# Seat-testing arm

**Product:** a floor-mounted six-axis industrial arm that carries a human body form and presses, twists and slides it into car seats.

## Who needs it and why
- Public vehicle-test institutes buy by tender; car makers and seat suppliers buy to the same specification.
- They wear-test seats by repeating how people get in, sit and get out, and must record what the seat pushes back with.

## Targets
- Volume: 1,500 a year
- Payload 200 kg at the tool flange; reach 2.6 m from the vertical axis to the wrist centre
- Speed: at least 100°/s on the three main axes, 130°/s on the three wrist axes
- Turning: at least 150° each way, so that one arm serves stations around it
- Seat loads: 1,000 N into the cushion; 500 N into the backrest, 150 mm above the hips; reaction measured in all six components
- Back of the form: tilts at least 6° each way under load
- Form: at most 420 mm wide
- Lost motion when a twist reverses: at most 6 arc minutes at any wrist axis
- Mass: at most 1,900 kg complete, for a 2 t hall crane
- Footprint on the bed: within 1.2 x 1.2 m, connectors included

## Must fit
- Test bed with M20 slot nuts in two rows 950 mm apart
- Tool flange to ISO 9409-1-160, eleven M12 threads
- The buyer's control cabinet: 400 V drives, two-channel stop circuit, 24 V and 48 V supplies; shop air at 6 bar

## Use and service
- At a power cut the arm stops and holds. Each joint can then be freed singly by hand.
- Joint positions survive switching off.
- The form's worn outer covering is changed without tools.

## Maker
A machine builder with its own iron foundry. It cannot grind gear teeth after hardening.

## Design

## What the load does at full stretch

The reach is split into 320 mm from the vertical axis to axis 2, a lower arm of 1,125 mm, and a forearm of 1,142.5 mm set 200 mm above the elbow (1,160 mm on the slant). With the lower arm at its 85° limit the wrist centre stands 320 + 1,121 + 1,160 = 2,601 mm out.

The flange is 200 mm further. About axis 2 the payload alone makes 200 x 9.81 x 2.48 = 4,870 N m. With the arm's own links, estimated at 145, 250 and 110 kg, it is about 11,000 N m.

The seat loads are smaller. At the form's rear edge, 412 mm off the flange axis, 1,000 N makes 412 N m. Pressing downward also relieves axes 2 and 3.

## Main choices

| Question | Chosen | Alternative, and why it loses |
|---|---|---|
| Link lengths | nearly equal | 1,500 + 785 mm keeps the wrist centre 900 mm or more from axis 2 at axis 3's 70° limit; equal links let it come to 590 mm |
| Holding the lower arm | spring balancer | No balancer: 11,000 N m on a 7,000 N m reducer. Counterweight: 8,100 N m at 0.5 m takes 1,650 kg, nearly the whole mass limit |
| Wrist drives | motors 5 and 6 in the wrist | Shafts from the elbow would fill the forearm's bore, which the leads need |
| Axis 4 gearing | spur gears beside a hollow tube | A closed reducer on the axis blocks the leads |
| Meeting the bed | separate floor plate | The base is 720 mm wide and the slots are 950 mm apart; feet that long make a much larger casting |

## The balancer

Three nested springs pull a rod on a 220 mm crank of the lower arm. Their rates add up to about 74 N/mm. Upright, they are pressed from 760 to 483 mm and pull 21 kN straight through axis 2, with no torque. At 85° they pull 38 kN on a lever of 214 mm, or 8,100 N m. Drive 2 is left with about 4,200 N m at worst, an estimate that rests on the link masses.

The balancer swings on two greased trunnions. Each bronze bush bears 19 kN on about 50 x 20 mm, or 19 MPa.

## Torque at each axis

| Axis | Needed, N m | Rated / peak, N m | Ratio | Speed |
|---|---|---|---|---|
| 1 | mainly acceleration | 4,450 / 11,000 | 191 | 110°/s |
| 2 | about 4,200 | 4,800 / 12,000 | 203.5 | 110°/s |
| 3 | 3,900 plus the arm housing | 4,750 / 11,500 | 201 | 110°/s |
| 4 | 804 | 1,090 / 2,700 | 40.8 | 190°/s |
| 5 | 804 | 1,010 / 2,500 | 67.5 | 150°/s |
| 6 | 94 | 445 / 1,100 | 81 | 210°/s |

- **Axis 1:** payload and arm have roughly 3,000 kg m² at full reach, so the peak torque gives full speed in about half a second.
- **Axis 3:** payload 2,670 N m, plus 1,250 for the wrist taken at its centre. The remaining 800 or so covers the housing and control box: even at the box's front, 258 mm out, 250 kg would make only 630 N m.
- **Axes 4 and 5:** 412 N m from the cushion, plus 200 kg at 200 mm, 392 N m. Sliding adds 300 N x 785 mm = 236 N m, but with the flange down the weight has no lever.
- **Axis 6:** 500 N at the form's half width of 188 mm.

Axes 1, 2, 3 and 6 use bought cycloidal reducers with their own main bearings. All six motors are bought servos with brake and resolver.

## Gears that cannot be ground

Hardened teeth stay as hobbed, so their distortion has to be absorbed. Left unset, the last mesh would give most of a joint's play, so in axes 4 and 5 that mesh is adjustable.

The idler's two bearings sit in eccentric sleeves with 0.2 mm throw and 36 index holes. The first hole from zero moves the centre by 0.2 x sin 10° = 0.035 mm and the backlash by 0.025 mm. The mesh is set to about 0.04 mm at its tightest place. Two holes in the idler's wheel reach the inner sleeve, so no gear comes off.

The output wheels are clamped on diamond-coated friction shims. On axis 4, ten M10 screws at 34 kN, friction 0.4 and a radius of 42.5 mm hold 5,800 N m, 2.1 times the peak. On axis 5, eight M12 hold 4,300 N m, 1.7 times.

## The body form and its force path

The cushion load runs from the form's shell through a seat plate, four struts, a folded deck, six more struts and a box column to a six-component sensor rated 5 kN and 1,000 N m. The back's hinge and cylinder stand on the same deck and column, so both loads pass the sensor.

The back turns 7° each way. A 40 mm air cylinder pushes 750 N at 6 bar on a lever of at least 144 mm, which gives 108 N m. That holds 500 N up to 215 mm above the hinge.

The form is a 4 mm shell under 10 mm of foam and a cloth. A push-on edge strip clips the cloth to the rim, and comes off by hand.

## Pieces and processes at 1,500 a year

| Pieces | Material | Process | What it asks of the shape |
|---|---|---|---|
| Base, frame, arms, housings, forearm tube | ductile iron | sand casting, machining | draft, core openings, 4 mm stock on large castings and 2.5 mm on small |
| Three gear and cable covers | aluminium A356 | gravity die casting | bosses and ribs that draw toward the rim |
| Gears and pinions of axes 4 and 5, motor 1's pinion | 16MnCr5 | turning, hobbing, case-hardening; fits ground | room for the hob to run out |
| Centre wheel of axis 1 | 42CrMo4 | flame cutting, milling, hobbing | flat disc |
| Pins, rod, turning disc | 42CrMo4 | turning; rod chromed | round profiles |
| Springs | 42CrMo4 | coiling, quenching, tempering to 48 HRC, shot-peening, presetting | closed ends; coiled longer, as presetting shortens them |
| Eccentric sleeves | C45 | turning; bore and index holes in one set-up | flange for the holes |
| Tool plates; deck | aluminium 6061; 5052 | laser cutting, drilling; deck bent | flat outlines |
| Box and covers | steel sheet, 2 to 4 mm | laser cutting, bending; louvres punched | bend radii, clinch nuts |
| Floor plate | S235 | flame cutting; four foot seats milled | foot seats in one plane |
| Form shells, foam | ABS, foam | vacuum forming, moulding | open, drafted bowls |

## Leads through turning joints

Nine cables rise through an 80 mm bore in axis 1, where they only twist. The harness enters and leaves the lower arm along axes 2 and 3, and runs through the forearm tube to the wrist. Motor 6's leads pass a 40 mm bore in axis 5 and have a slack loop beside it.

A box on the frame holds two boards and a battery. The battery keeps the motor turns counted with the cabinet off. Six keys each free one brake, fed only from a 24 V service socket, into which a portable battery pack is plugged; the arm must be propped first. Unpropped, it would fall on whoever is under it; a key frees its brake only while it is held. With an empty flange the springs instead drive the stretched arm up from 85°, with 8,100 - (11,000 - 4,870) = about 2,000 N m, so the lower arm must also be tied down before its key is pressed. Neither prop nor tie is in the model yet; both must come with the arm. The brakes need power to lift, so a cut or broken wire applies them.

## Building and servicing it

1. Fit the axis 1 reducer to the frame, then screw the base to it from below. These heads lie under the base, so this comes before the floor plate.
2. Dowel and bolt the base to the plate; add the axis 2 reducer, lower arm and compressed balancer.
3. Build wrist, forearm and arm housing as one unit, set both last meshes, and hang it on the elbow.
4. Fit harness, boards, control box, sensor and form.

In service, the trunnions are greased through nipples under soft caps. The board cover can be held 250 mm off with its leads connected.

## Check against the brief

| Target | Verdict |
|---|---|
| 200 kg | met at rated torque, about 4,200 of 4,800 N m on axis 2, with its centre in the flange face, on estimated link masses |
| 2.6 m reach | met by the bare arm, 2,601 mm, only with axis 2 at its 85° end; with hose and form fitted: to be tested |
| Speeds | met: 110°/s, and 150°/s or more at the wrist |
| Turning 150° each way | bare arm 170°; with hose and form fitted the controller must allow less: to be tested |
| Cushion 1,000 N, backrest 500 N | met for the drives, and for the back's cylinder at 150 mm; strength of shells and deck to be tested |
| Six-component measurement | met by the sensor's rating with the flange facing down: a straight press at the form's edge takes 412 of 1,000 N m. Sliding there, 545 mm below the sensor, a friction of only 0.3 makes 412 + 300 x 0.545 = 576 N m, too much for a 500 N m sensor. The larger one resolves small loads less finely; sliding is to be tested with it. A recorder in the control box takes the readings |
| Back tilt 6° | met, 7°; 500 N x 150 mm takes 75 of the cylinder's 108 N m |
| Width 420 mm | met, 376 mm over the edge strip |
| Lost motion 6 arc minutes | about 3 on axis 4 and 4 on axis 5 by calculation, at the tightest place. The unground wheels' runout comes on top, and on axis 5 may add only 0.05 mm of backlash: to be worked out and tested, axis 6 too |
| 1,900 kg | met by estimate, 1,690 kg |
| Footprint | met with the arm's own sockets, 1,086 x 1,010 mm; the cabinet's plugs have 114 mm left, to be checked with the buyer's |
| Bed, flange, supplies | met in size and voltage: 22 mm holes in rows 950 mm apart, eleven M12 on 160 mm. Whether the cabinet's drives give 50 A and read resolvers over RS-485 must be asked |
| Holding at a power cut | a brake on every motor. On axes 2 and 3, 45 N m makes at least 9,045 against 6,800 at most. Brakes 4 to 6 have no torque specified yet and need at least 20, 12 and 1.2 N m; holding and stopping to be tested |
| Freeing joints | met with the portable 24 V battery pack that comes with each arm, with a lead for the service socket, and is not drawn in the model; without a 24 V source the keys free nothing. The prop and tie that this needs are still to be designed |
| Tool-free covering | met: the edge strip pulls off by hand |
| Positions kept | provided for; battery life to be tested |
| 1,500 a year | processes suit it; capacity to be tested |

Weak spots, which stay open:

- The springs bear about 880 MPa at full lean, so they are shot-peened and preset. Their fatigue life between 475 and 880 MPa must be worked out, then tested. If the outer one breaks, brake 2 is left with about 6,800 N m at 85°, or 33 N m at the motor, and a weaker brake could let the arm drop. The one in motors 1 to 3 is therefore rated 45 N m, which makes 45 x 203.5 = 9,160 N m at axis 2.
- Unground teeth will be noisier, and their flank life is unproven. It must be worked out for 1,150 MPa on axis 4 and 1,270 on axis 5; wheels that fall short must be wider.
- The tool's hose is clamped on the measured side of the sensor, so its pull enters the reading and must be zeroed for each pose.
- Nothing mechanical protects the sensor from the arm's peak torque; the controller has to keep the sensor's load within 5 kN and 1,000 N m. If the buyer's can't, an overload coupling is needed.
- Position is counted at the motors, so joint play goes unseen; if it proves too large, the joints need encoders.
- A load high on the back, at the shoulders, can push the air cylinder in, 500 N from 215 mm up. If the buyer needs such loads, it must have a larger bore.

design.py (build123d, millimetres) builds the pieces and their assembly, and ends with product, the parts list, where each made piece names the folder of its shop programs. Its other words: bodies: what moves as one, the first standing still; joins: how the copies of a body hold; joints: a tree, each at 0 in the pose drawn; loops: pins that close a linkage; couples: gears, screws, belts and cables; springs: their two ends; cables: drawn only; order: each copy with the way it comes from, and how far; show: about six seconds of the product at work; stands: false if it is held, hung or bolted down; mounted: what a wall, door or bench holds; yearly: how many are made in a year; spec: the ratings, loads, sizes and flows of such a product; drives: what moves each axis; tools: tool points with their payload; unit: two parts of one bought reducer or screw. Part 1 of 6:

FILE: design.py
"""Six-axis industrial arm, 200 kg at 2.6 m, with a body form for testing car seats."""

import functools
import math
from collections import namedtuple

from build123d import *


# Each link is drawn in its own frame: x forward, y to the arm's left, z up. A point on a face that is square
# to X is (y, z), to Y (x, z), to Z (x, y). An outline is a list of circles (u, v, radius), counter-clockwise,
# joined by their tangents; a negative radius is a hollow.
Screws = namedtuple("Screws", "size length way at points kind", defaults=["Screw"])  # heads look toward way and bear at "at"
Dowels = namedtuple("Dowels", "size length way at points")  # half of each on either side of "at"
Clip = namedtuple("Clip", "bore reach way at point spin")  # a ring round the harness, which stands off a face on an M8 stud
Gear = namedtuple("Gear", "module teeth shift backlash")
Bearing = namedtuple("Bearing", "bore outer width code grams")
Hub = namedtuple("Hub", "bore outer length fit key key_length")  # a wheel on its shaft, with a key to DIN 6885
Motor = namedtuple("Motor", "across length flange spigot circle screw shaft shaft_length grams")
Reducer = namedtuple("Reducer", "outer flange spigot spigot_length rim carrier back out")


def polar(radius, angle, centre=(0, 0)):
    return centre[0] + radius * math.cos(math.radians(angle)), centre[1] + radius * math.sin(math.radians(angle))


def ring(diameter, count, centre=(0, 0), turn=0):
    """A bolt circle, half a step off the axis."""
    return [polar(diameter / 2, turn + (k + 0.5) * 360 / count, centre) for k in range(count)]


def grid(us, vs):
    return [(u, v) for u in us for v in vs]


def oblong(u0, u1, v0, v1, r):
    return [(u0 + r, v0 + r, r), (u1 - r, v0 + r, r), (u1 - r, v1 - r, r), (u0 + r, v1 - r, r)]


def corners(circles, inset=0):
    """Each circle of an outline as (centre, radius, angle at which the outline meets it, angle that it turns there)."""
    leave = [math.degrees(math.atan2(b[1] - a[1], b[0] - a[0]) - math.acos((a[2] - b[2]) / math.dist(a[:2], b[:2])))
             for a, b in zip(circles, circles[1:] + circles[:1])]
    return [(c[:2], c[2] - inset, leave[k - 1], (leave[k] - leave[k - 1]) % 360 - 360 * (c[2] < 0)) for k, c in enumerate(circles)]


def spaced(circles, inset, count, start=0.5):
    """Points at even steps round an outline."""
    path = [polar(r, begin + turn * k / 30, centre) for centre, r, begin, turn in corners(circles, inset) for k in range(31)]
    line = Wire.make_polygon(path)
    return [(round(p.X, 1), round(p.Y, 1)) for p in (line @ ((k + start) / count) for k in range(count))]


# ---- Axes and pose
O, SHOULDER = (0, 0), (320, 780)
LOWER_ARM, ELBOW_RISE, FOREARM, HAND = 1125, 200, 1142.5, 200
POSE = (-64, 30, 8, 0, 60, 0)
RANGES = ((-170, 170), (-65, 85), (-180, 70), (-300, 300), (-130, 130), (-360, 360))

# ---- Shop sizes
STOCK = 4  # on machined faces of the large castings
LIGHT_STOCK = 2.5  # on the small ones
LEAD_IN, RING_LEAD_IN = 0.8, 30  # a plain seat's chamfer; the slope of one that an O-ring passes, which is half the cord wide
PLAY, LOOSE = 0.06, 0.2  # a spigot is this much under its bore; the wrist's, which is changed on site, more
ROD_PLAY, TRUNNION_PLAY = 0.12, 0.15  # under bushes that close by 0.04 as they are pressed in; with room for the rod's chrome, and for the pins to tilt with their ears
TIGHT, SNUG, KEEN = 0.05, 0.03, 0.01  # interference: wheels, bushes and large rings; pinion shanks and middling rings; small rings
SHRUNK = 0.08  # interference of the most loaded wheel, whose fit alone holds 1,100 N m
SHIM = 1  # picked from the measured stack, to give each pair of taper roller bearings its preload
COVER_SHEET, HEAVY_SHEET = 3, 4
FRICTION_SHIM = 0.2  # diamond-coated foil under wheels 4 and 5: friction 0.4 at least, even in oil
# Off each gear's teeth, so that a mesh has twice as much: 0.04 to 0.1 x the module in axes 4 and 5
BACKLASH, MOTOR_BACKLASH, MIDDLE_BACKLASH = 0.18, 0.075, 0.06  # axis 1; the meshes on fixed centres, which bear a centre error of 0.2 at motors 4 and 5, and of 0.16 between the idlers of axis 5
LAST_BACKLASH_4, LAST_BACKLASH_5 = 0.05, 0.08
SET_BACKLASH = 0.04  # what the eccentric sleeves leave of it in each last mesh, cold and at its tightest; gears 20 K warmer than their case take 0.02
SLEEVE, SLEEVE_PLAY, ECCENTRIC = 57, 0.03, 0.2  # the H7 seat of these sleeves, the play with which they turn in it, and their throw
SLEEVE_DEPTH, SLEEVE_FLANGE, SLEEVE_END = 10, (76, 2.5), 0.5  # of that seat; the flange, across and thick; the gap under the sleeve, so that its flange seats
INDEX_CIRCLE, INDEX_HOLES, INDEX_MARK = 68, 36, 45  # the flange's ring of holes, two of which take its screws; the radius of the casting's zero mark
ACCESS_HOLE = 10  # two in each last idler's wheel let a key and a pin through to the sleeve under it
GASKET, GASKET_GAP = 1, 0.85  # under dry covers; those that hold bearings seat metal to metal, with flange sealant
MARK = 4  # the spots and notches that line up when an axis stands at zero
PITCH = {3: 0.5, 4: 0.7, 5: 0.8, 6: 1, 8: 1.25, 10: 1.5, 12: 1.75, 16: 2, 20: 2.5, 24: 3}
CLEARANCE = {3: 3.4, 4: 4.5, 5: 5.5, 6: 6.6, 8: 9, 10: 11, 12: 13.5, 16: 17.5, 20: 22, 24: 30}
HEAD = {3: (5.5, 2.5), 4: (7, 3), 5: (8.5, 4), 6: (10, 5), 8: (13, 6), 10: (16, 8), 12: (18, 10), 16: (24, 14), 20: (30, 17)}  # ISO 4762: across, key
CLINCH = {4: (5.4, 7.9), 5: (6.4, 8.7)}  # self-clinching nuts: hole, body
PLUG_PITCH = 1.5

# ---- Motors, reducers, gears and bearings
MAIN_MOTOR = Motor(180, 280, 20, 114.3, 200, 12, 35, 79, 26000)
MOTOR_4 = Motor(150, 300, 16, 110, 165, 10, 30, 58, 19000)
MOTOR_5 = Motor(120, 205, 12, 132, 152, 8, 28, 13, 11000)
MOTOR_6 = Motor(90, 175, 10, 104, 120, 5, 19, 55, 5000)
REDUCER_1 = Reducer(500, 62, 420, 18, 62, 330, 46, 79)
REDUCER_2 = Reducer(395, 30, 345, 40, 55, 290, 85, 76)
REDUCER_3 = Reducer(325, 28, 280, 30, 42, 230, 78, 52)
REDUCER_6 = Reducer(170, 20, 136, 15, 33, 110, 21, 43)
RATIO_1, RATIO_2, RATIO_3, RATIO_6 = 35.61, 203.5, 201, 81
PINION_1, WHEEL_1 = Gear(3, 22, 0, BACKLASH), Gear(3, 118, 0, BACKLASH)
PINION_4, IDLER_WHEEL_4 = Gear(1.5, 17, 0, MOTOR_BACKLASH), Gear(1.5, 113, 0, MOTOR_BACKLASH)
IDLER_4, WHEEL_4 = Gear(2.5, 14, 0.3, LAST_BACKLASH_4), Gear(2.5, 86, -0.3, LAST_BACKLASH_4)
PINION_5, FIRST_WHEEL_5 = Gear(1.5, 28, 0, MOTOR_BACKLASH), Gear(1.5, 89, 0, MOTOR_BACKLASH)
FIRST_5, SECOND_WHEEL_5 = Gear(2, 14, 0.4, MIDDLE_BACKLASH), Gear(2, 85, -0.4, MIDDLE_BACKLASH)
SECOND_5, WHEEL_5 = Gear(4, 12, 0.35, LAST_BACKLASH_5), Gear(4, 42, -0.35, LAST_BACKLASH_5)
WHEEL_4_WIDTH, WHEEL_5_WIDTH = 46, 38  # their flanks bear 1,150 and 1,270 MPa at the rated torque
FRONT_BEARING = Bearing(140, 210, 45, "taper roller bearing 32028X", 5200)
REAR_BEARING = Bearing(110, 170, 38, "taper roller bearing 32022X", 3050)
TILT_BEARING = Bearing(80, 110, 20, "taper roller bearing 32916", 550)
IDLER_BEARING = Bearing(25, 47, 15, "taper roller bearing 32005X", 115)
FIRST_BEARING = Bearing(15, 35, 11, "cylindrical roller bearing NJ202 C3", 48)
PINION_BEARING = Bearing(17, 40, 12, "cylindrical roller bearing NJ203 C3", 70)  # the inner ring's rib lies toward the teeth, and shuts rollers and outer ring in against the cover
END_FLOAT = 0.5  # of the shafts in these two
EYE_BEARING = Bearing(40, 80, 28, "sealed spherical roller bearing BS2-2208", 570)
SEAL_1, SEAL_4, REAR_SEAL_4, SEAL_5 = (90, 110, 12), (175, 215, 16), (50, 65, 8), (80, 100, 7)  # DIN 3760: shaft, bore, width
GREASE_SEAL = (95, 120, 12)  # with the lip seal across from it, it keeps the bearing on the cable side of axis 5 packed with grease
WIPER, SEALING_CAP = (60, 70, 7), (75, 7)
CARRIER_RING, WHEEL_4_RING = 186, 64  # bores of the O-rings that lie between faces
SMALL_CORD, LARGE_CORD = 3, 4  # O-rings, squeezed by a fifth
RING_BORES = {REDUCER_1: 405, REDUCER_2: 330, REDUCER_3: 268, REDUCER_6: 126, MAIN_MOTOR: 107, MOTOR_4: 103, MOTOR_5: 124, MOTOR_6: 97}  # as bought; each is stretched 2 to 3% into its spigot's groove
HUB_4, SECOND_HUB, FIRST_HUB = Hub(29, 52, 36, TIGHT, 8, 28), Hub(38, 64, 22, SHRUNK, 10, 20), Hub(24, 42, 30, SNUG, 8, 28)
KEY_SIZES = {8: (7, 4), 10: (8, 5)}  # width: height, depth in the shaft
SHANK, SHANK_FLAT = 18, 7.5


def mesh(a, b):
    return a.module * (a.teeth + b.teeth) / 2


def set_mesh(a, b):
    """The centre distance of a last mesh. It is set with the cover off, by turning both sleeves the same number of holes from their zero marks; away from the wheel is tighter."""
    return mesh(a, b) - (a.backlash + b.backlash - SET_BACKLASH) / (2 * math.tan(math.radians(20)))


def sleeve_screws(way, shoulder, centre, thick_side):
    """Two screws clamp an eccentric sleeve's flange and lock its angle; they stand across the line of the mesh, clear of the wheel."""
    at = shoulder + float(way[0] + "1") * (SLEEVE_DEPTH + SLEEVE_FLANGE[1])
    return Screws(4, 10, way, at, [polar(INDEX_CIRCLE / 2, thick_side + turn, centre) for turn in (0, 180)], "Button screw")


def tip(gear):
    return gear.module * (gear.teeth + 2 + 2 * gear.shift)


# ---- Stops of axes 2 and 3: a pin in a polyurethane sleeve meets one of two lugs on the lower arm
OVERTRAVEL = 2  # degrees past the range
BUFFER_PIN, BUFFER, BUFFER_HEAD = (40, 36, 44), 64, 28  # the pin's diameter, its length in its seat and outside; the sleeve's diameter; where the screw bears
BUFFER_2, BUFFER_3 = (245, 303), (212, 33)  # radius and angle, on the frame and on the arm housing
BUFFER_2_FACE, BUFFER_3_FACE = -100, -134
BUFFER_2_SCREW = Screws(12, 80, "-Y", BUFFER_2_FACE - BUFFER_HEAD, [polar(*BUFFER_2, SHOULDER)])
BUFFER_3_SCREW = Screws(12, 80, "-Y", BUFFER_3_FACE - BUFFER_HEAD, [polar(*BUFFER_3)])

# ---- Floor plate and base
PLATE, FOOT_SEAT = 45, 1.5  # the feet stand on four seats, which are milled in one plane and left bare
FLOOR = FOOT_SEAT - PLATE
PLATE_OUTLINE = oblong(-640, 425, -505, 505, 15)
ANCHORS = grid((-520, -100, 385), (-475, 475))
SOLE, FOOT, BASE_TOP, DECK, VAULT, BASE_REAR = 3, 40, 215, 174, 190, -627
FOOT_OUTLINE = [(335, 190, 25), (335, 312, 25), (312, 335, 25), (190, 335, 25), (150, 240, 25), (240, 150, 25)]
STOP_PIN = (-330, 48)
CABLE_TUBE = (90, 80, 183, 416)  # outside, bore, from, to
FEET = Screws(24, 80, "+Z", FOOT + 4, [polar(400, 45 + 90 * k + side) for k in range(4) for side in (-7.5, 7.5)], "Bolt")
FOOT_DOWELS = Dowels(20, 50, "+Z", 0, [polar(400, 45), polar(400, 225)])
EYE_BOLTS = Screws(20, 30, "+Z", FOOT_SEAT, grid((-365, 320), (-430, 430)), "Eye bolt")
BASE_DRAIN = Screws(20, 12, "+X", 288, [(25, 186)], "Plug")
OIL_WAY, CARRIER_1_TURN = (49, BASE_DRAIN.points[0][0]), -15  # the drain passes between two screws to the reducer's bore
CARRIER_1 = Screws(16, 60, "-Z", DECK, ring(260, 12, turn=CARRIER_1_TURN))
DOWEL_1 = Dowels(12, 30, "+Z", 205, [polar(130, CARRIER_1_TURN)])
BASE_CLIP = Clip(66, 105, "-Z", VAULT, (-190, 0), 0)
EARTH_FACE, EARTH_AT = -560, (-100, 122)
EARTH_SCREW = Screws(6, 10, "-X", EARTH_FACE - 1, [EARTH_AT])
SOCKET_PLATE = Screws(6, 16, "-X", BASE_REAR - HEAVY_SHEET, grid((-128, 0, 128), (22, 148)))
POWER_SOCKET, SIGNAL_SOCKET = (-40, 85), (65, 85)
POWER_INSERT = oblong(-55, 55, -35, 35, 6)  # two rows of contact modules
POWER_SCREWS = Screws(4, 8, "-X", SOCKET_PLATE.at - 4, grid((-105, 25), (50, 120)))
SIGNAL_SCREWS = Screws(4, 8, "-X", SOCKET_PLATE.at - 4, ring(48, 4, SIGNAL_SOCKET))

# ---- Frame
SKIRT, FRAME_DECK, MOTOR_1_FACE, MOTOR_1_ANGLE = 284, 378, 420, 116
MOTOR_1_AT = polar(mesh(PINION_1, WHEEL_1), MOTOR_1_ANGLE)
REDUCER_2_FACE, MOTOR_2_FACE, BOX_RIM = -40, 85, 266
UPRIGHT = [(110, 400, 45), (205, 390, 45), (430, 665, 80), (*SHOULDER, 207), (50, 738, -50), (90, 635, 48)]
BOARD_BOX = [(125, 430, 22), (222, 430, 22), (312, 530, 22), (312, 596, 22), (255, 640, 22), (125, 640, 22)]
FRAME_EAR = (366, 1000)  # for a lifting eye
TRUNNION, BALANCER_Y, EAR_IN, EAR_OUT = (-349, 638), -194, 180, 234
EAR = [(*TRUNNION, 68), (-345, 590, 68), (-320, 422, -50), (-225, 372, 36), (-135, 372, 36)]
EAR_LUG = [(TRUNNION[0], 690, 24), (TRUNNION[0], 708, 12)]
EAR_POCKET = [(-215, 430, 16), (-178, 430, 16), (-297, 560, 16), (-325, 552, 16)]  # on the inner side of each
CASE_1 = Screws(12, 55, "-Z", SKIRT - 32, ring(464, 16, turn=MOTOR_1_ANGLE))
CASE_2 = Screws(12, 50, "-Y", REDUCER_2_FACE - REDUCER_2.flange, ring(370, 24, SHOULDER))
MOTOR_1_SCREWS = Screws(12, 35, "+Z", MOTOR_1_FACE + MAIN_MOTOR.flange, ring(MAIN_MOTOR.circle, 4, MOTOR_1_AT, MOTOR_1_ANGLE))
MOTOR_2_SCREWS = Screws(12, 35, "+Y", MOTOR_2_FACE + MAIN_MOTOR.flange, ring(MAIN_MOTOR.circle, 4, SHOULDER))
WHEEL_1_AT = 338
WHEEL_1_SCREWS = Screws(8, 25, "+Z", WHEEL_1_AT + 16, ring(115, 6))
PINION_1_SCREW = Screws(12, 30, "-Z", WHEEL_1_AT - 7, [MOTOR_1_AT])
STOP_SEAT, STOP_TOP = 336, 410
STOP_SHANK, STOP_SPIGOT, STOP_SLEEVE = (46, 158), (54, 54), (60, 140)  # diameter, length
STOP_SCREW = Screws(12, 50, "+Z", STOP_TOP, [STOP_PIN])
FRAME_PLUG = Screws(20, 12, "+Y", 262, [(8, 318)], "Plug")
FILL_PLUG = Screws(20, 12, "+Z", 402, [(-182, 108)], "Plug")
SHOULDER_PLUG = Screws(20, 12, "+Y", MOTOR_2_FACE, [polar(118, 90, SHOULDER)], "Plug")  # axis 2 is filled up to it
SHOULDER_DRAIN = Screws(20, 12, "+X", 506, [(15, 614)], "Plug")  # its way runs level from the front of the upright to the floor of the sump
BOARD_COVER_AT = BOX_RIM + GASKET_GAP
BOX_CORNERS = [polar(12, begin + turn / 2, c) for c, _, begin, turn in corners(BOARD_BOX)]
BOARD_COVER_SCREWS = Screws(6, 16, "+Y", BOARD_COVER_AT + COVER_SHEET, [*BOX_CORNERS[:2], (250, 443), (324, 575), *BOX_CORNERS[3:]])  # all clear of the air bracket
BUTTONS = [(152, 465 + 18 * k) for k in range(6)]
BUTTON_SLOT = [(*BUTTONS[0], 11), (*BUTTONS[-1], 11)]
SERVICE_SOCKET = (150, 618)
STANDOFF = 12
BOARDS_AT = BOARD_COVER_AT + COVER_SHEET - STANDOFF
BRAKE_BOARD, MEASURING_BOARD = (130, 200, 445, 575), (205, 295, 522, 602)  # they and the battery keep 8 or more from the cast walls
BATTERY_AT = (216, 621)
BRAKE_SOCKETS, MEASURING_SOCKETS = {"J1": (189, 478), "J2": (189, 535), "J3": (139, 545)}, {"J1": (211, 557), "J2": (284, 548), "J3": (284, 576), "J4": (227, 595)}
BOARD_WAY, BOX_FLOOR, WEB_WAY, WEB = (175, 520), (78, 100), (20, 500), (52, 70)
BOARD_LEADS = [(BOARD_WAY[0] + 8 * k - 20, BOARD_WAY[1] + 14, 6 if k < 4 else 5) for k in range(6)] + [(BOARD_WAY[0] + u, BOARD_WAY[1] - 12, 7) for u in (-10, 0, 10)]  # x, z, diameter
SERVICE_LOOP, LOOP_PITCH = (140, 215, 450, 615), 8  # rear, front, bottom and top of the loose turn that each lead makes in the box; from one lead's turn to the next
COVER_LIFT = 250  # the loops let the cover be held this far off, and turned round, while the boards are plugged up or the battery is changed
POWER_CABLES = {1: 13, 2: 13, 3: 13, 4: 9, 5: 7, 6: 7}
POWER_LANES = {1: (9, 4), 2: (23, 4), 3: (-4, -18), 4: (-16, -21), 5: (8, -17), 6: (18, -16)}  # where each lies in the tube of axis 1
WEB_LEADS = [(WEB_WAY[0] + u, WEB_WAY[1] + v, d) for n, u in ((1, -8), (2, 8)) for v, d in ((10, 6), (-10, POWER_CABLES[n]))]
WEB_CLIP, DECK_CLIP = Clip(66, WEB[0], "-Y", WEB[0], (0, 425), 90), Clip(50, 45, "+Z", 405, (131, -190), -68)
BRAKE_BOARD_SCREWS = Screws(3, 6, "-Y", BOARDS_AT - 1.6, grid((135, 195), (450, 510, 570)))
MEASURING_BOARD_SCREWS = Screws(3, 6, "-Y", BOARDS_AT - 1.6, grid((210, 290), (527, 597)))
BATTERY_SCREWS = Screws(3, 6, "-Y", BOARDS_AT - 1.6, [(BATTERY_AT[0] + u, BATTERY_AT[1]) for u in (-36, 36)])
AIR_AT, AIR_SLOPE, AIR_FACE = (290, 527), 14, BOARD_COVER_AT + COVER_SHEET + HEAVY_SHEET
AIR_BRACKET_SCREWS = Screws(5, 10, "+Y", AIR_FACE, [(-34, -50), (-34, 22), (8, 22), (-8, -20)])
REGULATOR_SCREWS = Screws(4, 8, "+Y", AIR_FACE + 4, grid((60, 130), (-30,)))
BUS_PLUG_SCREWS = Screws(4, 8, "+Y", AIR_FACE + 4, grid((50, 100), (-54,)))
PIN_FLANGE, PIN_SHOULDER, PIN_LENGTH, PIN_CIRCLE = 10, 59.8, 81, 84
NIPPLE_POCKET, CAP_GRIP = (24, 14), 0.3  # across, deep; the soft cap's interference in it
LEFT_PIN_SCREWS = Screws(6, 16, "+Y", BALANCER_Y + EAR_OUT - 6, ring(PIN_CIRCLE, 4, TRUNNION))
RIGHT_PIN_SCREWS = LEFT_PIN_SCREWS._replace(way="-Y", at=BALANCER_Y - EAR_OUT + 6)

# ---- Lower arm
ARM_PARTING, ARM_NEAR, ARM_FAR, HUB_FACE, ELBOW_FACE, PILOT = -215, -152, -290, -110, -141, 6
ARM = [(0, 0, 185), (-100, 200, 300), (645, 915, -500), (0, LOWER_ARM, 170), (-658, 965, -500), (600, 820, 752), (-442, 335, -320)]
CRANK, CRANK_ANGLE, CLEVIS_IN, CLEVIS_OUT = 220, 192, 33, 56
EYE_AT = polar(CRANK, CRANK_ANGLE)
CLEVIS = [(*EYE_AT, 58), (-60, -70, 90), (-65, 150, 65)]
CORE_HOLES = [(-10, 706), (10, 469)]
CORE_HOLE = [(0, -18, 31), (0, 18, 31)]
ARM_BOSSES = [(-57, 386), (-62, 555), (-22, 235), (76, 215)]
ARM_PADS = [oblong(-132, -86, 800, 864, 8), oblong(-104, -72, 736, 784, 8), oblong(84, 118, 788, 872, 8)]
HAND_HOLE = oblong(-62, 68, 772, 902, 34)
HAND_HOLE_SCREWS = Screws(6, 12, "+Y", ARM_NEAR + 2 + COVER_SHEET, spaced(HAND_HOLE, 10, 8, 0.2), "Button screw")
DAMPER_FACE = 164
DAMPER_SCREWS = Screws(6, 16, "+X", DAMPER_FACE + 5, [(ARM_PARTING, 690), (ARM_PARTING, 726)])
CARRIER_2 = Screws(16, 60, "-Y", HUB_FACE - 40, ring(230, 18))
CARRIER_3 = Screws(16, 60, "-Y", ELBOW_FACE - 40, ring(180, 12, (0, LOWER_ARM)))
DOWEL_2 = Dowels(12, 30, "+Y", HUB_FACE - PILOT, [(85, 0)])
DOWEL_3 = Dowels(12, 30, "+Y", ELBOW_FACE - PILOT, [(65, LOWER_ARM)])
ARM_CLIPS = [Clip(50, 76, "-Y", CARRIER_2.at - STOCK, (0, 88), 90), Clip(50, 45, "-Y", CARRIER_3.at - STOCK, (0, LOWER_ARM - 112), 90)]
EYE_PIN_SCREW = Screws(12, 30, "+Y", BALANCER_Y + CLEVIS_OUT + 6.2, [EYE_AT])

# ---- Balancer, along x from its trunnions
CAN_SIDE = EAR_IN - STOCK - 2
CAN_R, CAN_BORE, CAN_REAR, CAN_WALL, CAN_NOSE, END_PLATE = 157, 145, -185, 315, 360, 12
PISTON_SEAT, ROD, ROD_LENGTH, EYE_NECK = -168, 60, 550, 85  # with the lower arm upright
GUIDE_LENGTH, ROD_BUSH, SPRING_STEP = 130, 50, 8  # each spring sits a step ahead of the one round it, and the steps centre them
SPRINGS = {"Outer spring": (25, 281, 6.5, 760), "Middle spring": (20, 220, 8.5, 760), "Inner spring": (16, 170, 11.5, 760)}  # wire, outside, active coils, free length
SPRING_HRC = 48  # then shot-peened and preset to the free lengths above
END_PLATE_SCREWS = Screws(12, 30, "-X", CAN_REAR - END_PLATE, ring(324, 8))
END_CAP_SCREWS = Screws(6, 16, "-X", CAN_REAR - END_PLATE - 6, ring(150, 4))
GUIDE_SCREWS = Screws(10, 30, "+X", CAN_NOSE + 12, ring(150, 8))
CAN_LUG = (95, 172)  # for a lifting eye
CAN_FLAT = 169  # on each side of the rear flange
PISTON_SCREW = Screws(20, 45, "-X", -EYE_NECK - ROD_LENGTH - 11, [(0, 0)])  # from the eye

# ---- Arm housing
AXIS_4 = (0, ELBOW_RISE)
REDUCER_3_FACE, MOTOR_3_FACE, HOUSING_FRONT, MOTOR_4_FACE, CASE_RIM, CASE_BACK, POSTS = -95, 60, 245, -140, -204, -300, 361
CASE_FLOOR, COVER_FLOOR = -167, CASE_BACK + 9  # the inner faces of the gear case and of its cover
IDLER_4_ANGLE = 7
IDLER_4_AT = polar(set_mesh(IDLER_4, WHEEL_4), IDLER_4_ANGLE, AXIS_4)
THICK_SIDE_4 = IDLER_4_ANGLE + 90  # the sleeves stand at their zero marks, in the middle of their travel
IDLER_4_SEAT = polar(ECCENTRIC, THICK_SIDE_4, IDLER_4_AT)
MOTOR_4_AT = polar(mesh(PINION_4, IDLER_WHEEL_4), -21, IDLER_4_AT)
GEAR_CASE = [(0, 130, 95), (230, 112, 66), (230, 260, 66), (*AXIS_4, 138)]
ELBOW_HUB = [(0, 0, 172), (190, 135, 45), (-105, 150, 45)]
ELBOW_EAR = [(-58, -222, 22), (-25, -140, 20), (-100, -110, 20)]
ELBOW_POCKET = [(-58, -220, 12), (-42, -184, 10), (-79, -170, 10)]
FRONT_BEARING_AT, REAR_BEARING_AT, TUBE_END, IDLER_4_FROM, IDLER_4_LENGTH = 180, -180, -200, -168, 120
IDLER_4_TO = IDLER_4_FROM - IDLER_4_LENGTH
SLEEVE_4_SCREWS = [sleeve_screws(way, at, IDLER_4_SEAT, THICK_SIDE_4) for way, at in (("-X", IDLER_4_FROM), ("+X", IDLER_4_TO))]  # in the housing and in the cover
CASE_3 = Screws(12, 50, "-Y", REDUCER_3_FACE - REDUCER_3.flange, ring(303, 16))
MOTOR_3_SCREWS = Screws(12, 35, "+Y", MOTOR_3_FACE + MAIN_MOTOR.flange, ring(MAIN_MOTOR.circle, 4))
MOTOR_4_SCREWS = Screws(10, 30, "+X", MOTOR_4_FACE + MOTOR_4.flange, ring(MOTOR_4.circle, 4, MOTOR_4_AT))
GEAR_COVER_SCREWS = Screws(8, 40, "-X", -230, spaced(GEAR_CASE, 10, 14, 0.75))
GEAR_COVER_DOWELS = Dowels(10, 32, "-X", CASE_RIM, spaced(GEAR_CASE, 11.5, 2, 0.32))
COVER_RIBS = (-21, 55, 130, 230, 268)  # from the idler's bearing to the walls
ELBOW_PLUGS = Screws(20, 12, "+Y", MOTOR_3_FACE, [(-22, -130), (125, -42)], "Plug")
GEAR_COVER_PLUGS = Screws(20, 12, "-X", CASE_BACK, [(200, 125), (200, 250)], "Plug")
WHEEL_4_SCREWS = Screws(10, 35, "-X", TUBE_END - 14, ring(85, 10))  # at their least preload, 34 kN each, the friction shim holds 5,800 N m, 2.1 x the peak
WHEEL_4_DOWEL = Dowels(8, 20, "-X", TUBE_END, [(math.hypot(*WHEEL_4_SCREWS.points[0]), 0)])
CLAMP_BRACKET_SCREWS = Screws(6, 12, "-X", CASE_BACK - HEAVY_SHEET, [(100, 108), (140, 108)], "Button screw")
CLAMP_AT = (-240, 120, 2)
CLAMP_SCREWS = Screws(4, 50, "-Z", CLAMP_AT[2] - 22, grid((CLAMP_AT[0],), (CLAMP_AT[1] - 22, CLAMP_AT[1] + 22)))
POST_CLIP = Clip(50, 35, "+X", 131, (75, 332), 0)
TRAY = HEAVY_SHEET
TRAY_SCREWS = Screws(10, 25, "+Z", POSTS + TRAY + 2, grid((-118, 112), (-45, 100)))

# ---- Control box on the arm housing
BOX_X, BOX_Y, BOX_Z, BOX_SHEET = (-274, 258), (-132, 175), (POSTS + TRAY, 668), 2
BOX_MIDDLE = (sum(BOX_X) / 2, sum(BOX_Y) / 2)
LOUVRE, LOUVRES = (72, 14, 7), grid((-160, 160), [76 + 24 * k for k in range(7)])
PANEL_HOLES = (-200, 200)
PANEL_POINTS = grid([BOX_MIDDLE[0] + x for x in PANEL_HOLES], (BOX_Y[0] + 15, BOX_Y[1] - 15))
LIP_POINTS = grid((BOX_X[0] + 15, BOX_X[1] - 15), (BOX_MIDDLE[1] - 80, BOX_MIDDLE[1] + 80))
LID_SCREWS = Screws(4, 8, "+Z", BOX_Z[1], PANEL_POINTS + LIP_POINTS, "Button screw")
PANEL_SCREWS = Screws(4, 10, "-Z", POSTS, PANEL_POINTS)
HOSE, HOSE_AT = 54, (108, 432)
HOSE_FLANGE_SCREWS = Screws(4, 20, "+X", BOX_X[1] + 16, ring(130, 4, HOSE_AT))
GLANDS = [(90, 590), (40, 560), (-10, 590)]
SUPPLY_SCREWS = Screws(4, 10, "+Z", BOX_Z[0] + BOX_SHEET + 4, grid((-225, -145), (-60, 110)))
RECORDER_SCREWS = SUPPLY_SCREWS._replace(points=grid((-80, 70), (-80, 130)))

# ---- Forearm tube, and the wrist from its centre
WRIST_JOINT, CHEEK, FORK, FORK_RIB, FORK_ROOT, POCKET, COVER_TOP = -530, 157, 103, 87, -231, 111, 200
TUBE_FLANGE = FOREARM + WRIST_JOINT
TUBE_WINDOW = [(312, 0, 22), (345, -14, 28), (440, -8, 34), (440, 8, 34), (345, 14, 28)]
WINDOW_FACE = 91
WINDOW_SCREWS = Screws(6, 12, "+Y", WINDOW_FACE + COVER_SHEET, [(302, 0), (462, 0)], "Button screw")
TUBE_CLIP = Clip(22, 64, "+Y", -64, (385, 0), 0)  # reached through the window
WRIST_CIRCLE, FLANGE_R = 198, 110
WRIST_SCREWS = Screws(12, 40, "-X", TUBE_FLANGE - 20, ring(WRIST_CIRCLE, 15)[1:-1])  # a long bit reaches each along the tube, past the window
WRIST_DOWEL = Dowels(8, 20, "+X", TUBE_FLANGE, [(WRIST_CIRCLE / 2, 0)])
WRIST_SPIGOT = 150
SECOND_5_AT = (-set_mesh(SECOND_5, WHEEL_5), 0)
THICK_SIDE_5 = 90
SECOND_5_SEAT = polar(ECCENTRIC, THICK_SIDE_5, SECOND_5_AT)
FIRST_5_AT = (SECOND_5_AT[0] - mesh(FIRST_5, SECOND_WHEEL_5), 0)
MOTOR_5_AT = (FIRST_5_AT[0] - mesh(PINION_5, FIRST_WHEEL_5), 0)
MOTOR_5_FACE, TILT_BEARING_AT, GREASE_SEAL_AT = 110, 94, 129
IDLER_5_FROM, IDLER_5_LENGTH, FIRST_5_FROM, FIRST_5_LENGTH, WHEEL_5_FROM = 97, 95, 100, 91, 37
IDLER_5_TO = IDLER_5_FROM + IDLER_5_LENGTH
SLEEVE_5_SCREWS = [sleeve_screws(way, at, SECOND_5_SEAT, THICK_SIDE_5) for way, at in (("+Y", IDLER_5_FROM), ("-Y", IDLER_5_TO))]  # in the housing and in the cover
WRIST_SIDE = [(0, 0, 106), (*MOTOR_5_AT, 103), (-385, 28, 60), (-385, -28, 60), (MOTOR_5_AT[0], 0, 103)]
SIDE_POINTS = [polar(98, a) for a in (-75, -25, 25, 75)] + grid((-74, -172, -270), (-96, 96)) + grid((-412,), (-72, 72))
GEAR_SIDE_SCREWS = Screws(6, 20, "+Y", CHEEK + 10, SIDE_POINTS)
CABLE_SIDE_SCREWS = GEAR_SIDE_SCREWS._replace(way="-Y", at=-GEAR_SIDE_SCREWS.at - GASKET_GAP)
SIDE_DOWELS = Dowels(10, 32, "+Y", CHEEK, [(-48, 94), (-147, -93)])
WRIST_PLUGS = Screws(12, 8, "+Y", COVER_TOP, [(-131, 38), (-131, -38)], "Plug")
LEAD_BLOCK_SCREWS = Screws(4, 10, "-Y", -POCKET - 4, grid((-135,), (-52, 52)))
TILT_BUFFER, TILT_BUFFER_AT = (50, 30), -167  # across and high; the tilt housing meets it 2 degrees past either end of its range

# ---- Tilt housing and turning disc
TILT_SIDE, TILT_REAR, REDUCER_6_FACE, MOTOR_6_FACE, DISC_FROM = 84, -100, 125, 85, 164
WHEEL_5_SCREWS = Screws(12, 60, "+Y", 120, ring(54, 8))  # at their least preload, 50 kN each, the friction shim holds 4,300 N m, 1.7 x the peak
WHEEL_5_DOWELS = Dowels(8, 20, "+Y", TILT_SIDE - PILOT, [(-12, 0), (12, 0)])
TILT_PLUGS = [Screws(12, 8, way, side * 70, [(103, side * 39)], "Plug") for way, side in (("+Z", 1), ("-Z", -1))]  # fill and drain look out of the fork, beside the track of its buffer
JOURNAL_SCREWS = Screws(8, 50, "-Y", -115, ring(60, 6))
TILT_CAP_SCREWS = Screws(5, 16, "-X", TILT_REAR - 6, ring(124, 4))
MOTOR_5_SCREWS = Screws(8, 20, "+Y", MOTOR_5_FACE + 5, ring(MOTOR_5.circle, 4, MOTOR_5_AT))
MOTOR_6_SCREWS = Screws(5, 20, "+X", MOTOR_6_FACE + MOTOR_6.flange, ring(MOTOR_6.circle, 4))
CASE_6 = Screws(8, 35, "+X", REDUCER_6_FACE + REDUCER_6.flange, ring(153, 12))
DISC_SCREWS = Screws(10, 30, "+X", DISC_FROM + 17, ring(76, 8))
TOOL_CIRCLE, TOOL_PILOT = 160, 100  # ISO 9409-1-160-11-M12


def on_back(depth, height):
    """A point of the back's middle plane, at a depth behind its rim, as (x, z) of the tool."""
    foot = polar(depth, -BACK_LEAN, BACK_FOOT)
    return polar((height - foot[1]) / math.cos(math.radians(BACK_LEAN)), 90 - BACK_LEAN, foot)


def along_back(p):
    return Vector(p[0] - BACK_FOOT[0], p[1] - BACK_FOOT[1]).dot(Vector(polar(1, 90 - BACK_LEAN)))


# ---- Tool, from the flange face: z toward the wrist, x toward the form's back
ADAPTER, SENSOR, TOOL_PLATE, COLUMN, COLUMN_WALL = 22, 36, 12, (200, 235), 10
COLUMN_TOP = -ADAPTER - SENSOR - TOOL_PLATE
COLUMN_FOOT = COLUMN_TOP - COLUMN[1]
PAN_RIM, PAN_DEPTH, BACK_DEPTH, BACK_LEAN, BACK_FOOT = -440, 145, 160, 24, (224, -410)
CLOTH, FOAM, SHELL = 1, 10, 4
PAN_FLOOR = PAN_RIM - PAN_DEPTH + CLOTH + FOAM + SHELL
DECK_SHEET, SPINE_SHEET, STRUT = 6, 8, 120.5
HEM, HEM_GRIP = 2, 12  # the wall and the depth of the strip that clips a cloth to its rim, so that a worn one is changed by hand
TOOL_DECK = COLUMN_FOOT - TOOL_PLATE - STRUT
PAN = [(262, -36, 150), (262, 36, 150), (-78, 62, 118), (-78, -62, 118)]
BACK = [(-200, -8, 130), (365, -56, 130), (390, 0, 125), (365, 56, 130), (-200, 8, 130)]
ADAPTER_SCREWS = Screws(12, 25, "-Z", -9, ring(TOOL_CIRCLE, 6))
TOOL_DOWEL = Dowels(12, 20, "+Z", 0, [(TOOL_CIRCLE / 2, 0)])
SENSOR_TOP_SCREWS = Screws(8, 30, "+Z", -4, ring(76, 6))
SENSOR_FOOT_SCREWS = Screws(8, 25, "-Z", COLUMN_TOP, ring(106, 6))
SENSOR_TOP_DOWELS = Dowels(6, 12, "-Z", -ADAPTER, [(-48, 0), (48, 0)])
SENSOR_FOOT_DOWELS = SENSOR_TOP_DOWELS._replace(way="+Z", at=-ADAPTER - SENSOR)
COLUMN_SLOT, COLUMN_SLOTS, COLUMN_HOLE = [(-9, 0, 5), (9, 0, 5)], grid((15, 55), (-128,)), (35, -148, 5)
COLUMN_POINTS = grid((-70, 70), (-105, 105)) + grid((-95, 95), (-70, 70))
COLUMN_TOP_SCREWS = Screws(5, 25, "+Z", COLUMN_TOP + TOOL_PLATE, COLUMN_POINTS)
COLUMN_FOOT_SCREWS = Screws(5, 25, "-Z", COLUMN_FOOT - TOOL_PLATE, COLUMN_POINTS)
STRUTS, PAN_STRUTS = grid((-70, 0, 70), (-80, 80)), grid((-35, 150), (-50, 50))
STRUT_TOP_SCREWS = Screws(8, 25, "+Z", COLUMN_FOOT, STRUTS)
STRUT_FOOT_SCREWS = Screws(8, 20, "-Z", TOOL_DECK - DECK_SHEET, STRUTS)
PAN_STRUT_SCREWS = Screws(8, 20, "+Z", TOOL_DECK, PAN_STRUTS)
PAN_SCREWS = Screws(8, 20, "+Z", PAN_DEPTH - CLOTH - FOAM - SHELL, PAN_STRUTS, "Button screw")  # their heads bear on the seat plate
BACK_SCREWS = Screws(8, 12, "+Z", BACK_DEPTH - CLOTH - FOAM, grid((120, 350), (-22, 22)), "Button screw")
SPINE_FACE = BACK_DEPTH - CLOTH - FOAM - SHELL - SPINE_SHEET
# The back swings on a hinge behind the hips, and an air cylinder presses it into the backrest
RECLINE, KNUCKLE, CYLINDER_Z, CYLINDER_R, SWIVEL = 7, 11, -268, 22, 22  # degrees each way; the hinge's pin over its faces; a swivel's pin over its foot
HIP, ROD_END = on_back(SPINE_FACE - KNUCKLE, TOOL_DECK + SPINE_SHEET + KNUCKLE), on_back(SPINE_FACE - SWIVEL, CYLINDER_Z)
CYLINDER_END, CYLINDER_PORTS, STROKE = (COLUMN[0] / 2 + SWIVEL, CYLINDER_Z), (40, 130), 40
HINGE_SCREWS = Screws(6, 12, "+Z", TOOL_DECK + SPINE_SHEET + 4, grid((HIP[0] - 34,), (-35, 0, 35)), "Button screw")
HINGE_BACK_SCREWS = Screws(6, 10, "-Z", SPINE_FACE - 4, grid((along_back(HIP) + 34,), (-35, 0, 35)), "Button screw")
CYLINDER_SCREWS = Screws(6, 12, "+X", COLUMN[0] / 2 + 4, grid((-22, 22), (CYLINDER_Z - 24,)), "Button screw")
ROD_END_SCREWS = Screws(6, 10, "-Z", SPINE_FACE - 4, grid((along_back(ROD_END) + 24,), (-22, 22)), "Button screw")
GAUGE_SCREWS = [Screws(4, 10, "+Y", COLUMN[0] / 2 + COLUMN_WALL + 4, grid((x - 36, x + 36), (-276,))) for x in (45, -45)]
SPINE_SCREWS = Screws(6, 16, "+Z", TOOL_DECK + SPINE_SHEET, grid((195, 225), (-25, 25)))
AMPLIFIER_SCREWS = Screws(4, 10, "+X", COLUMN[0] / 2 + 4, grid((-60, 60), (-235, -90)))
VALVE_SCREWS = Screws(4, 10, "+Z", TOOL_DECK + 4, grid((-138, -102), (-100, 100)))
HOSE_CLAMP_SCREWS = Screws(6, 20, "+Z", COLUMN_TOP + TOOL_PLATE + 10, grid((-165,), (-98, 2)))
HOSE_END = (-165, -48)

# ---- Where the links stand
BASE = Pos(0, 0, -FLOOR) * Rot(0, 0, -90)
FRAME = BASE * Rot(0, 0, POSE[0])
AIR = FRAME * Pos(AIR_AT[0], 0, AIR_AT[1]) * Rot(0, AIR_SLOPE, 0)
LOWER = FRAME * Pos(SHOULDER[0], 0, SHOULDER[1]) * Rot(0, POSE[1], 0)
HOUSING = LOWER * Pos(0, 0, LOWER_ARM) * Rot(0, POSE[2], 0)
TUBE = HOUSING * Pos(0, 0, ELBOW_RISE) * Rot(POSE[3], 0, 0)
WRIST = TUBE * Pos(FOREARM, 0, 0)
TILT = WRIST * Rot(0, POSE[4], 0)
DISC = TILT * Rot(POSE[5], 0, 0)
TOOL = DISC * Pos(HAND, 0, 0) * Rot(0, -90, 0)
SEAT_FORM = TOOL * Pos(0, 0, PAN_RIM) * Rot(180, 0, 0)
BACK_FORM = TOOL * Pos(BACK_FOOT[0], 0, BACK_FOOT[1]) * Rot(0, BACK_LEAN - 90, 0) * Rot(180, 0, 0)
HINGE, CYLINDER = (TOOL * Pos(x, 0, z) for x, z in (HIP, CYLINDER_END))
EYE_POSED = polar(CRANK, CRANK_ANGLE - POSE[1], SHOULDER)
EYE_REACH = math.dist(EYE_POSED, TRUNNION)
DRAWN_OUT = EYE_REACH - (math.dist(SHOULDER, TRUNNION) - CRANK)
SPRING_LENGTH = CAN_WALL - PISTON_SEAT - DRAWN_OUT
BALANCER = FRAME * Pos(TRUNNION[0], BALANCER_Y, TRUNNION[1]) * Rot(0, -math.degrees(math.asin((EYE_POSED[1] - TRUNNION[1]) / EYE_REACH)), 0)
EYE = BALANCER * Pos(EYE_REACH, 0, 0)


# ================================================================ Features
Cut = namedtuple("Cut", "kind name way at points d depth more", defaults=[None])
MACHINED = []  # the features of the piece that is being built, in order


def piece(build):
    """Builds a piece once, and keeps its machined features with it as .cuts."""
    @functools.cache
    @functools.wraps(build)
    def built(*sizes):
        first = len(MACHINED)
        part = build(*sizes)
        built.cuts = MACHINED[first:]
        return part
    return built


def toward(way):
    return Vector(*(float(way[0] + "1") * (way[1] == axis) for axis in "XYZ"))


def spot(way, at, point=(0, 0)):
    u, v = point
    return Vector(*{"X": (at, u, v), "Y": (u, at, v), "Z": (u, v, at)}[way[-1]])


def on(way, at, point=(0, 0), spin=0):
    """The place on a face, with z looking out of it."""
    return Plane(spot(way, at, point), x_dir=(0, 1, 0) if way[1] == "X" else (1, 0, 0), z_dir=toward(way)).location * Rot(0, 0, spin)


def level(axis, at):
    return {"X": Plane.YZ.offset(at), "Y": Plane.XZ.offset(-at), "Z": Plane.XY.offset(at)}[axis[-1]]


def outline(axis, at, circles, inset=0):
    with BuildSketch(level(axis, at), mode=Mode.PRIVATE) as sketch:
        with BuildLine():
            arcs = [[polar(r, begin + turn * k / 2, centre) for k in range(3)] for centre, r, begin, turn in corners(circles, inset)]
            for before, arc in zip(arcs[-1:] + arcs, arcs):
                Line(before[2], arc[0])
                if math.dist(arc[0], arc[2]) > 1e-6:
                    ThreePointArc(*arc)
        make_face()
    return sketch.sketch


def pad(axis, circles, *levels):
    """An outline lofted along an axis through levels (at, inset, blend radius of that level's edge)."""
    with BuildPart(mode=Mode.PRIVATE) as part:
        loft([outline(axis, at, circles, inset) for at, inset, *_ in levels], ruled=True)
        for at, _, *blend in levels:
            if blend:
                fillet([e for e in part.edges() if all(abs(getattr(e @ t, axis) - at) < 1e-4 for t in (0, 0.5, 1))], blend[0])
    return part.part


def slab(axis, circles, start, end, inset=0):
    with BuildPart(mode=Mode.PRIVATE) as part:
        extrude(outline(axis, start, circles, inset), end - start, dir=toward("+" + axis))
    return part.part


def barrel(axis, centre, *profile, edge=fillet):
    """A profile of (radius, along, blend radius) revolved about an axis."""
    place = on("+" + axis, 0, centre)
    with BuildPart(mode=Mode.PRIVATE) as part:
        with BuildSketch(Plane(place * Rot(90, 0, 0))) as sketch:
            with BuildLine():
                Polyline(*[p[:2] for p in profile], close=True)
            make_face()
            for p in profile:
                if len(p) > 2:
                    edge(sketch.vertices().sort_by_distance(p[:2])[0], p[2])
        revolve(axis=Axis(place.position, toward("+" + axis)))
    return part.part


def drum(axis, centre, radius, start, end):
    return barrel(axis, centre, (0, start), (radius, start), (radius, end), (0, end))


def turned(*profile):
    """A turned body about z from its profile of (diameter, z, chamfer): up the outside, then down the bore."""
    body = barrel("Z", (0, 0), *[(d / 2, *rest) for d, *rest in profile], edge=chamfer)
    MACHINED.append(Cut("turn", "profile", "+Z", 0, profile, 0, 0))
    add(body)


def machine(cut, *profile):
    MACHINED.append(cut)
    cutter = barrel("Z", (0, 0), *profile)
    add([on(cut.way, cut.at, point) * cutter for point in cut.points], mode=Mode.SUBTRACT)


def skimmed(name, way, at, circles, rise=STOCK + 2, cutter=50, track=0):
    """A face that stands free is milled flat inside this outline; track: how far inside it the middle of a rim lies."""
    MACHINED.append(Cut("skim", name, way, at, circles, cutter, rise, track))
    add(slab(way[1], circles, at, at + rise * float(way[0] + "1"), -8), mode=Mode.SUBTRACT)


def faced(name, way, at, points, d, inner=0, rise=STOCK + 2):
    """A round or ring-shaped spot face."""
    machine(Cut("face", name, way, at, points, d, rise, inner), (inner / 2, 0), (d / 2, 0), (d / 2, rise), (inner / 2, rise))


def seat(name, way, at, points, d, depth, cored=0, lead=LEAD_IN, slope=45):
    """An H7 bore with a flat shoulder and a lead-in; cored: the size of the hole that is there before."""
    mouth = [(d / 2, -lead / math.tan(math.radians(slope))), (d / 2 + lead, 0)] if lead else [(d / 2, 0)]
    machine(Cut("seat", name, way, at, points, d, depth, (cored, lead, slope)), (0, -depth), (d / 2, -depth), *mouth, (0, 0))


def cord_of(unit):
    return LARGE_CORD if isinstance(unit, Reducer) else SMALL_CORD


def sealed_seat(name, way, at, point, unit, depth, cored):
    """The seat of a motor's or reducer's spigot, whose mouth is wider than the O-ring."""
    seat(name, way, at, [point], unit.spigot, depth, cored, cord_of(unit) / 2, RING_LEAD_IN)


def housed(bearing):
    """The last idlers' bearings sit in eccentric sleeves."""
    return SLEEVE if bearing == IDLER_BEARING else bearing.outer


def bearing_seat(way, at, point, bearing, floor, fit=TIGHT):
    """A blind seat whose shoulder touches the outer ring only; the usual fit keeps a ring tight in warm aluminium."""
    seat("bearing seat", way, at, [point], SLEEVE if bearing == IDLER_BEARING else bearing.outer - fit, abs(at - floor))
    seat("relief", way, floor, [point], bearing.outer - 6, 2, lead=0)


def drilled(name, way, at, points, d, depth):
    machine(Cut("drill", name, way, at, points, d, depth), (0, -depth - 0.3 * d), (d / 2, -depth), (d / 2, 0), (0, 0))


def marked(way, at, point):
    drilled("zero mark", way, at, [point], MARK, 2)


def cleared(screws, depth, sunk=0, name="screw holes"):
    """Clearance holes under a set of screws, counterbored if the heads are sunk."""
    if sunk:
        d = HEAD[screws.size][0] + 2
        machine(Cut("sink", "counterbores", screws.way, screws.at, screws.points, d, sunk), (0, 0), (d / 2, 0), (d / 2, sunk), (0, sunk))
    drilled(name, screws.way, screws.at, screws.points, CLEARANCE[screws.size], depth + 1)


def threaded(name, way, at, points, size, depth, hole=None, pitch=None):
    pitch = pitch or PITCH[size]
    core, hole = size - pitch, hole or depth + 2 * pitch
    machine(Cut("tap", name, way, at, points, size, depth, (pitch, hole)), (0, -hole - 0.18 * core), (core / 2, -hole), (core / 2, -depth), (size / 2, -depth), (size / 2, 0), (0, 0))

def tapped(name, screws, face, hole=None):
    """The threads in a face that a set of screws goes into."""
    pitch = PLUG_PITCH if screws.kind == "Plug" else PITCH[screws.size]
    threaded(name, screws.way, face, screws.points, screws.size, math.ceil(screws.length - abs(screws.at - face) + 2 * pitch), hole, pitch)


def sleeve_seat(screws, centre, thick_side, mouth, wall, room=0.5):
    """An eccentric sleeve's seat, a recess with room round its flange, its threads, and the zero mark on the wall beside it"""
    side = float(screws.way[0] + "1")
    face = screws.at - side * SLEEVE_FLANGE[1]
    seat("sleeve flange recess", screws.way, mouth, [centre], SLEEVE_FLANGE[0] + 2 * room, abs(mouth - face), lead=0)
    bearing_seat(screws.way, face, centre, IDLER_BEARING, face - side * SLEEVE_DEPTH)
    tapped("sleeve threads", screws, face)
    marked(screws.way, wall, polar(INDEX_MARK, thick_side, centre))


def clip_thread(clip, hole=None):
    threaded("clip thread", clip.way, clip.at, [clip.point], 8, 13, hole)


def reamed(dowels, way, at=None, points=None):
    d, depth = dowels.size, dowels.length / 2 + 2
    cut = Cut("ream", "dowel holes", way, dowels.at if at is None else at, points or dowels.points, d, depth)
    machine(cut, (0, -depth - 0.3 * d), (d / 2, -depth), (d / 2, 0), (0, 0))


def window(way, at, circles, depth, inset=0):
    MACHINED.append(Cut("window", "window", way, at, circles, inset, depth))
    ends = sorted((at, at - depth * float(way[0] + "1")))
    add(slab(way[1], circles, *ends, inset) if len(circles) > 1 else drum(way[1], circles[0][:2], circles[0][2], *ends), mode=Mode.SUBTRACT)


def plate(axis, circles, start, end):
    MACHINED.append(Cut("plate", "outline", "+" + axis, start, circles, end - start, 0))
    add(slab(axis, circles, start, end))


def teeth(gear, start, end):
    """Involute teeth, 20 degrees, in the rim of a blank; a tooth stands on +x."""
    m, z, pressure = gear.module, gear.teeth, math.radians(20)
    pitch, outer = m * z / 2, tip(gear) / 2
    base, root, involute = pitch * math.cos(pressure), outer - 2.25 * m, lambda angle: math.tan(angle) - angle
    at_base = (math.pi / 2 + 2 * gear.shift * math.tan(pressure) - gear.backlash / m) / z + involute(pressure)
    half = lambda r: math.degrees(at_base - involute(math.acos(min(base / r, 1))))

    def fillet_point(slope):
        """Where the hob's rounded corner cuts, as radius and angle from the tooth's middle."""
        deep, aside = pitch - root - 0.2 * m, 0.19 * m + gear.backlash / 2
        along, down = polar(deep / math.sin(math.radians(slope)) + 0.2 * m, slope)
        rolled = (aside - deep / math.tan(math.radians(slope))) / pitch
        return math.hypot(pitch - down, along), 180 / z - math.degrees(rolled + math.atan2(along, pitch - down))

    low, steps, edges = fillet_point(20)[0] if root < base else root, 2 if z > 100 else 4 if z > 20 else 8, []
    foot = fillet_point(90)[1] if root < base else half(root)
    radii = [low + (outer - low) * (k / steps) ** 1.3 for k in range(steps + 1)]
    for angle in (k * 360 / z for k in range(z)):
        for side in (-1, 1):
            flank = [polar(r, angle + side * half(r)) for r in radii]
            edges += [Edge.make_three_point_arc(*flank[k:k + 3]) for k in range(0, steps, 2)]
            if root < base:
                edges.append(Edge.make_three_point_arc(flank[0], *[polar(r, angle + side * a) for r, a in map(fillet_point, (40, 90))]))
        edges.append(Edge.make_three_point_arc(*[polar(outer, angle + k * half(outer)) for k in (-1, 0, 1)]))
        edges.append(Edge.make_three_point_arc(*[polar(root, angle + a) for a in (foot, 180 / z, 360 / z - foot)]))
    MACHINED.append(Cut("hob", "teeth", "+Z", start, [], 0, end - start, gear))
    add(barrel("Z", O, (root - 0.5, start), (outer + 1, start), (outer + 1, end), (root - 0.5, end)), mode=Mode.SUBTRACT)
    extrude(Pos(0, 0, start) * Face(Wire(edges), [Wire.make_circle(root - 0.5)]), end - start, dir=(0, 0, 1), clean=False)


def keyway(width, reach, length):
    MACHINED.append(Cut("broach", "keyway", "+Z", 0, [], width, length, reach))
    add(slab("Z", oblong(0, reach, -width / 2, width / 2, 0), 0, length), mode=Mode.SUBTRACT)


def folded(axis, thickness, path, spans):
    """Sheet along a path (its middle plane), with bends along the axis; each leg has its own span (from, to)."""
    radius = thickness * (1 if thickness < 4 else 1.5)
    heading = [math.degrees(math.atan2(b[1] - a[1], b[0] - a[0])) for a, b in zip(path, path[1:])]
    turns = [0, *[(b - a + 180) % 360 - 180 for a, b in zip(heading, heading[1:])], 0]
    setback = [(radius + thickness / 2) * math.tan(math.radians(abs(turn)) / 2) for turn in turns]
    legs = [(polar(setback[k], h, path[k]), polar(-setback[k + 1], h, path[k + 1]), h, turns[k + 1], spans[k]) for k, h in enumerate(heading)]
    MACHINED.append(Cut("fold", "legs", "+" + axis, 0, legs, thickness, radius))
    for k, (start, end, h, turn, span) in enumerate(legs):
        add(slab(axis, [(*polar(side * thickness / 2, h + 90, p), 0) for p, side in ((start, -1), (end, -1), (end, 1), (start, 1))], *span))
        if turn:
            side = math.copysign(90, turn)
            centre, low, high = polar(radius + thickness / 2, h + side, end), max(span[0], spans[k + 1][0]), min(span[1], spans[k + 1][1])
            with BuildSketch(level(axis, low), mode=Mode.PRIVATE) as bend:
                with BuildLine():
                    inner, outer = (ThreePointArc(*[polar(r, h - side + turn * n / 2, centre) for n in range(3)]) for r in (radius, radius + thickness))
                    Line(inner @ 0, outer @ 0)
                    Line(inner @ 1, outer @ 1)
                make_face()
            extrude(bend.sketch, high - low, dir=toward("+" + axis))


def shifted(circles, centre):
    return [(u + centre[0], v + centre[1], r) for u, v, r in circles]


# ================================================================ Castings
# The patternmaker rounds the inside corners that are drawn sharp to R 3
BASE_TAIL = oblong(BASE_REAR - STOCK - 4, -200, -156, 156, 22)
BASE_POCKETS = [side * angle for angle in range(30, 136, 15) for side in (-1, 1)]


def base_room():
    """Open below, with a tunnel to the sockets at the rear"""
    with BuildPart(mode=Mode.PRIVATE) as room:
        add(barrel("Z", O, (0, -60), (306, -60), (308, SOLE), (304, 112, 12), (255, VAULT, 12), (176, VAULT, 6), (162, DECK - STOCK, 6), (0, DECK - STOCK)))
        add(pad("Z", oblong(BASE_REAR + 20, -190, -144, 144, 26), (-60, 2), (SOLE, 0), (159, 5, 10)))
        # a wall behind each pocket, the rib that holds the drain, and the earth boss
        wall = pad("Z", [(290, 0, 27), (335, 0, 31)], (128, 1, 12), (200, -1))
        add([Rot(0, 0, angle) * wall for angle in BASE_POCKETS], mode=Mode.SUBTRACT)
        add(slab("X", oblong(OIL_WAY[1] - 19, OIL_WAY[1] + 19, DECK - 7, BASE_TOP, 8), 150, 310), mode=Mode.SUBTRACT)
        add(slab("X", oblong(-160, EARTH_AT[0] + 12, EARTH_AT[1] - 12, 175, 10), EARTH_FACE, EARTH_FACE + 20), mode=Mode.SUBTRACT)
    return [room.part]


def base_windows():
    return [slab("X", oblong(-116, 116, 34, 136, 14), BASE_REAR - 60, BASE_REAR + 60), barrel("Z", O, (0, DECK - 50), (41, DECK - 50), (38, BASE_TOP + 50), (0, BASE_TOP + 50))]


@functools.cache
def base_form():
    with BuildPart() as part:
        add(barrel("Z", O, (0, SOLE), (322, SOLE), (318, 118, 16), (264, 205, 12), (260, BASE_TOP + STOCK), (162, BASE_TOP + STOCK), (161, DOWEL_1.at + STOCK), (0, DOWEL_1.at + STOCK)))
        # four feet, each between two ribs
        foot = pad("Z", FOOT_OUTLINE, (-STOCK, 0.5), (SOLE, 0), (FOOT + 3, 2, 5))
        rib = pad("Z", [(255, 132, 13), (342, 174, 13)], (SOLE, 0), (130, 4)) & slab("Y", [(200, -20, 0), (390, -20, 0), (356, 40, 0), (275, 124, 0), (200, 124, 0)], 100, 220)
        with PolarLocations(0, 4):
            add([foot, rib, mirror(rib, Plane.XZ, mode=Mode.PRIVATE)])
        add(pad("Z", BASE_TAIL, (SOLE, 0), (170, 4, 10)))
        # drain boss, and the lug that the stop pin meets
        add(pad("Z", oblong(245, BASE_DRAIN.at + STOCK + 2, -45, 70, 14), (100, 0), (BASE_TOP - 3, 3, 5)))
        stop = math.degrees(math.atan2(-STOP_PIN[1], -STOP_PIN[0]))
        add(pad("Z", [(*polar(260, stop), 19), (*polar(335, stop), 19)], (SOLE, 0), (BASE_TOP - 2, 4, 6)))
        add([slab("X", oblong(-170, 170, 0, 180, 0), BASE_REAR - 20, BASE_REAR), drum("X", BASE_DRAIN.points[0], 17, BASE_DRAIN.at, 310)], mode=Mode.SUBTRACT)
        # pockets round the shoulder
        pocket = pad("Z", [(290, 0, 17), (335, 0, 21)], (138, 1, 6), (225, -2))
        add([Rot(0, 0, angle) * pocket for angle in BASE_POCKETS], mode=Mode.SUBTRACT)
    return part.part
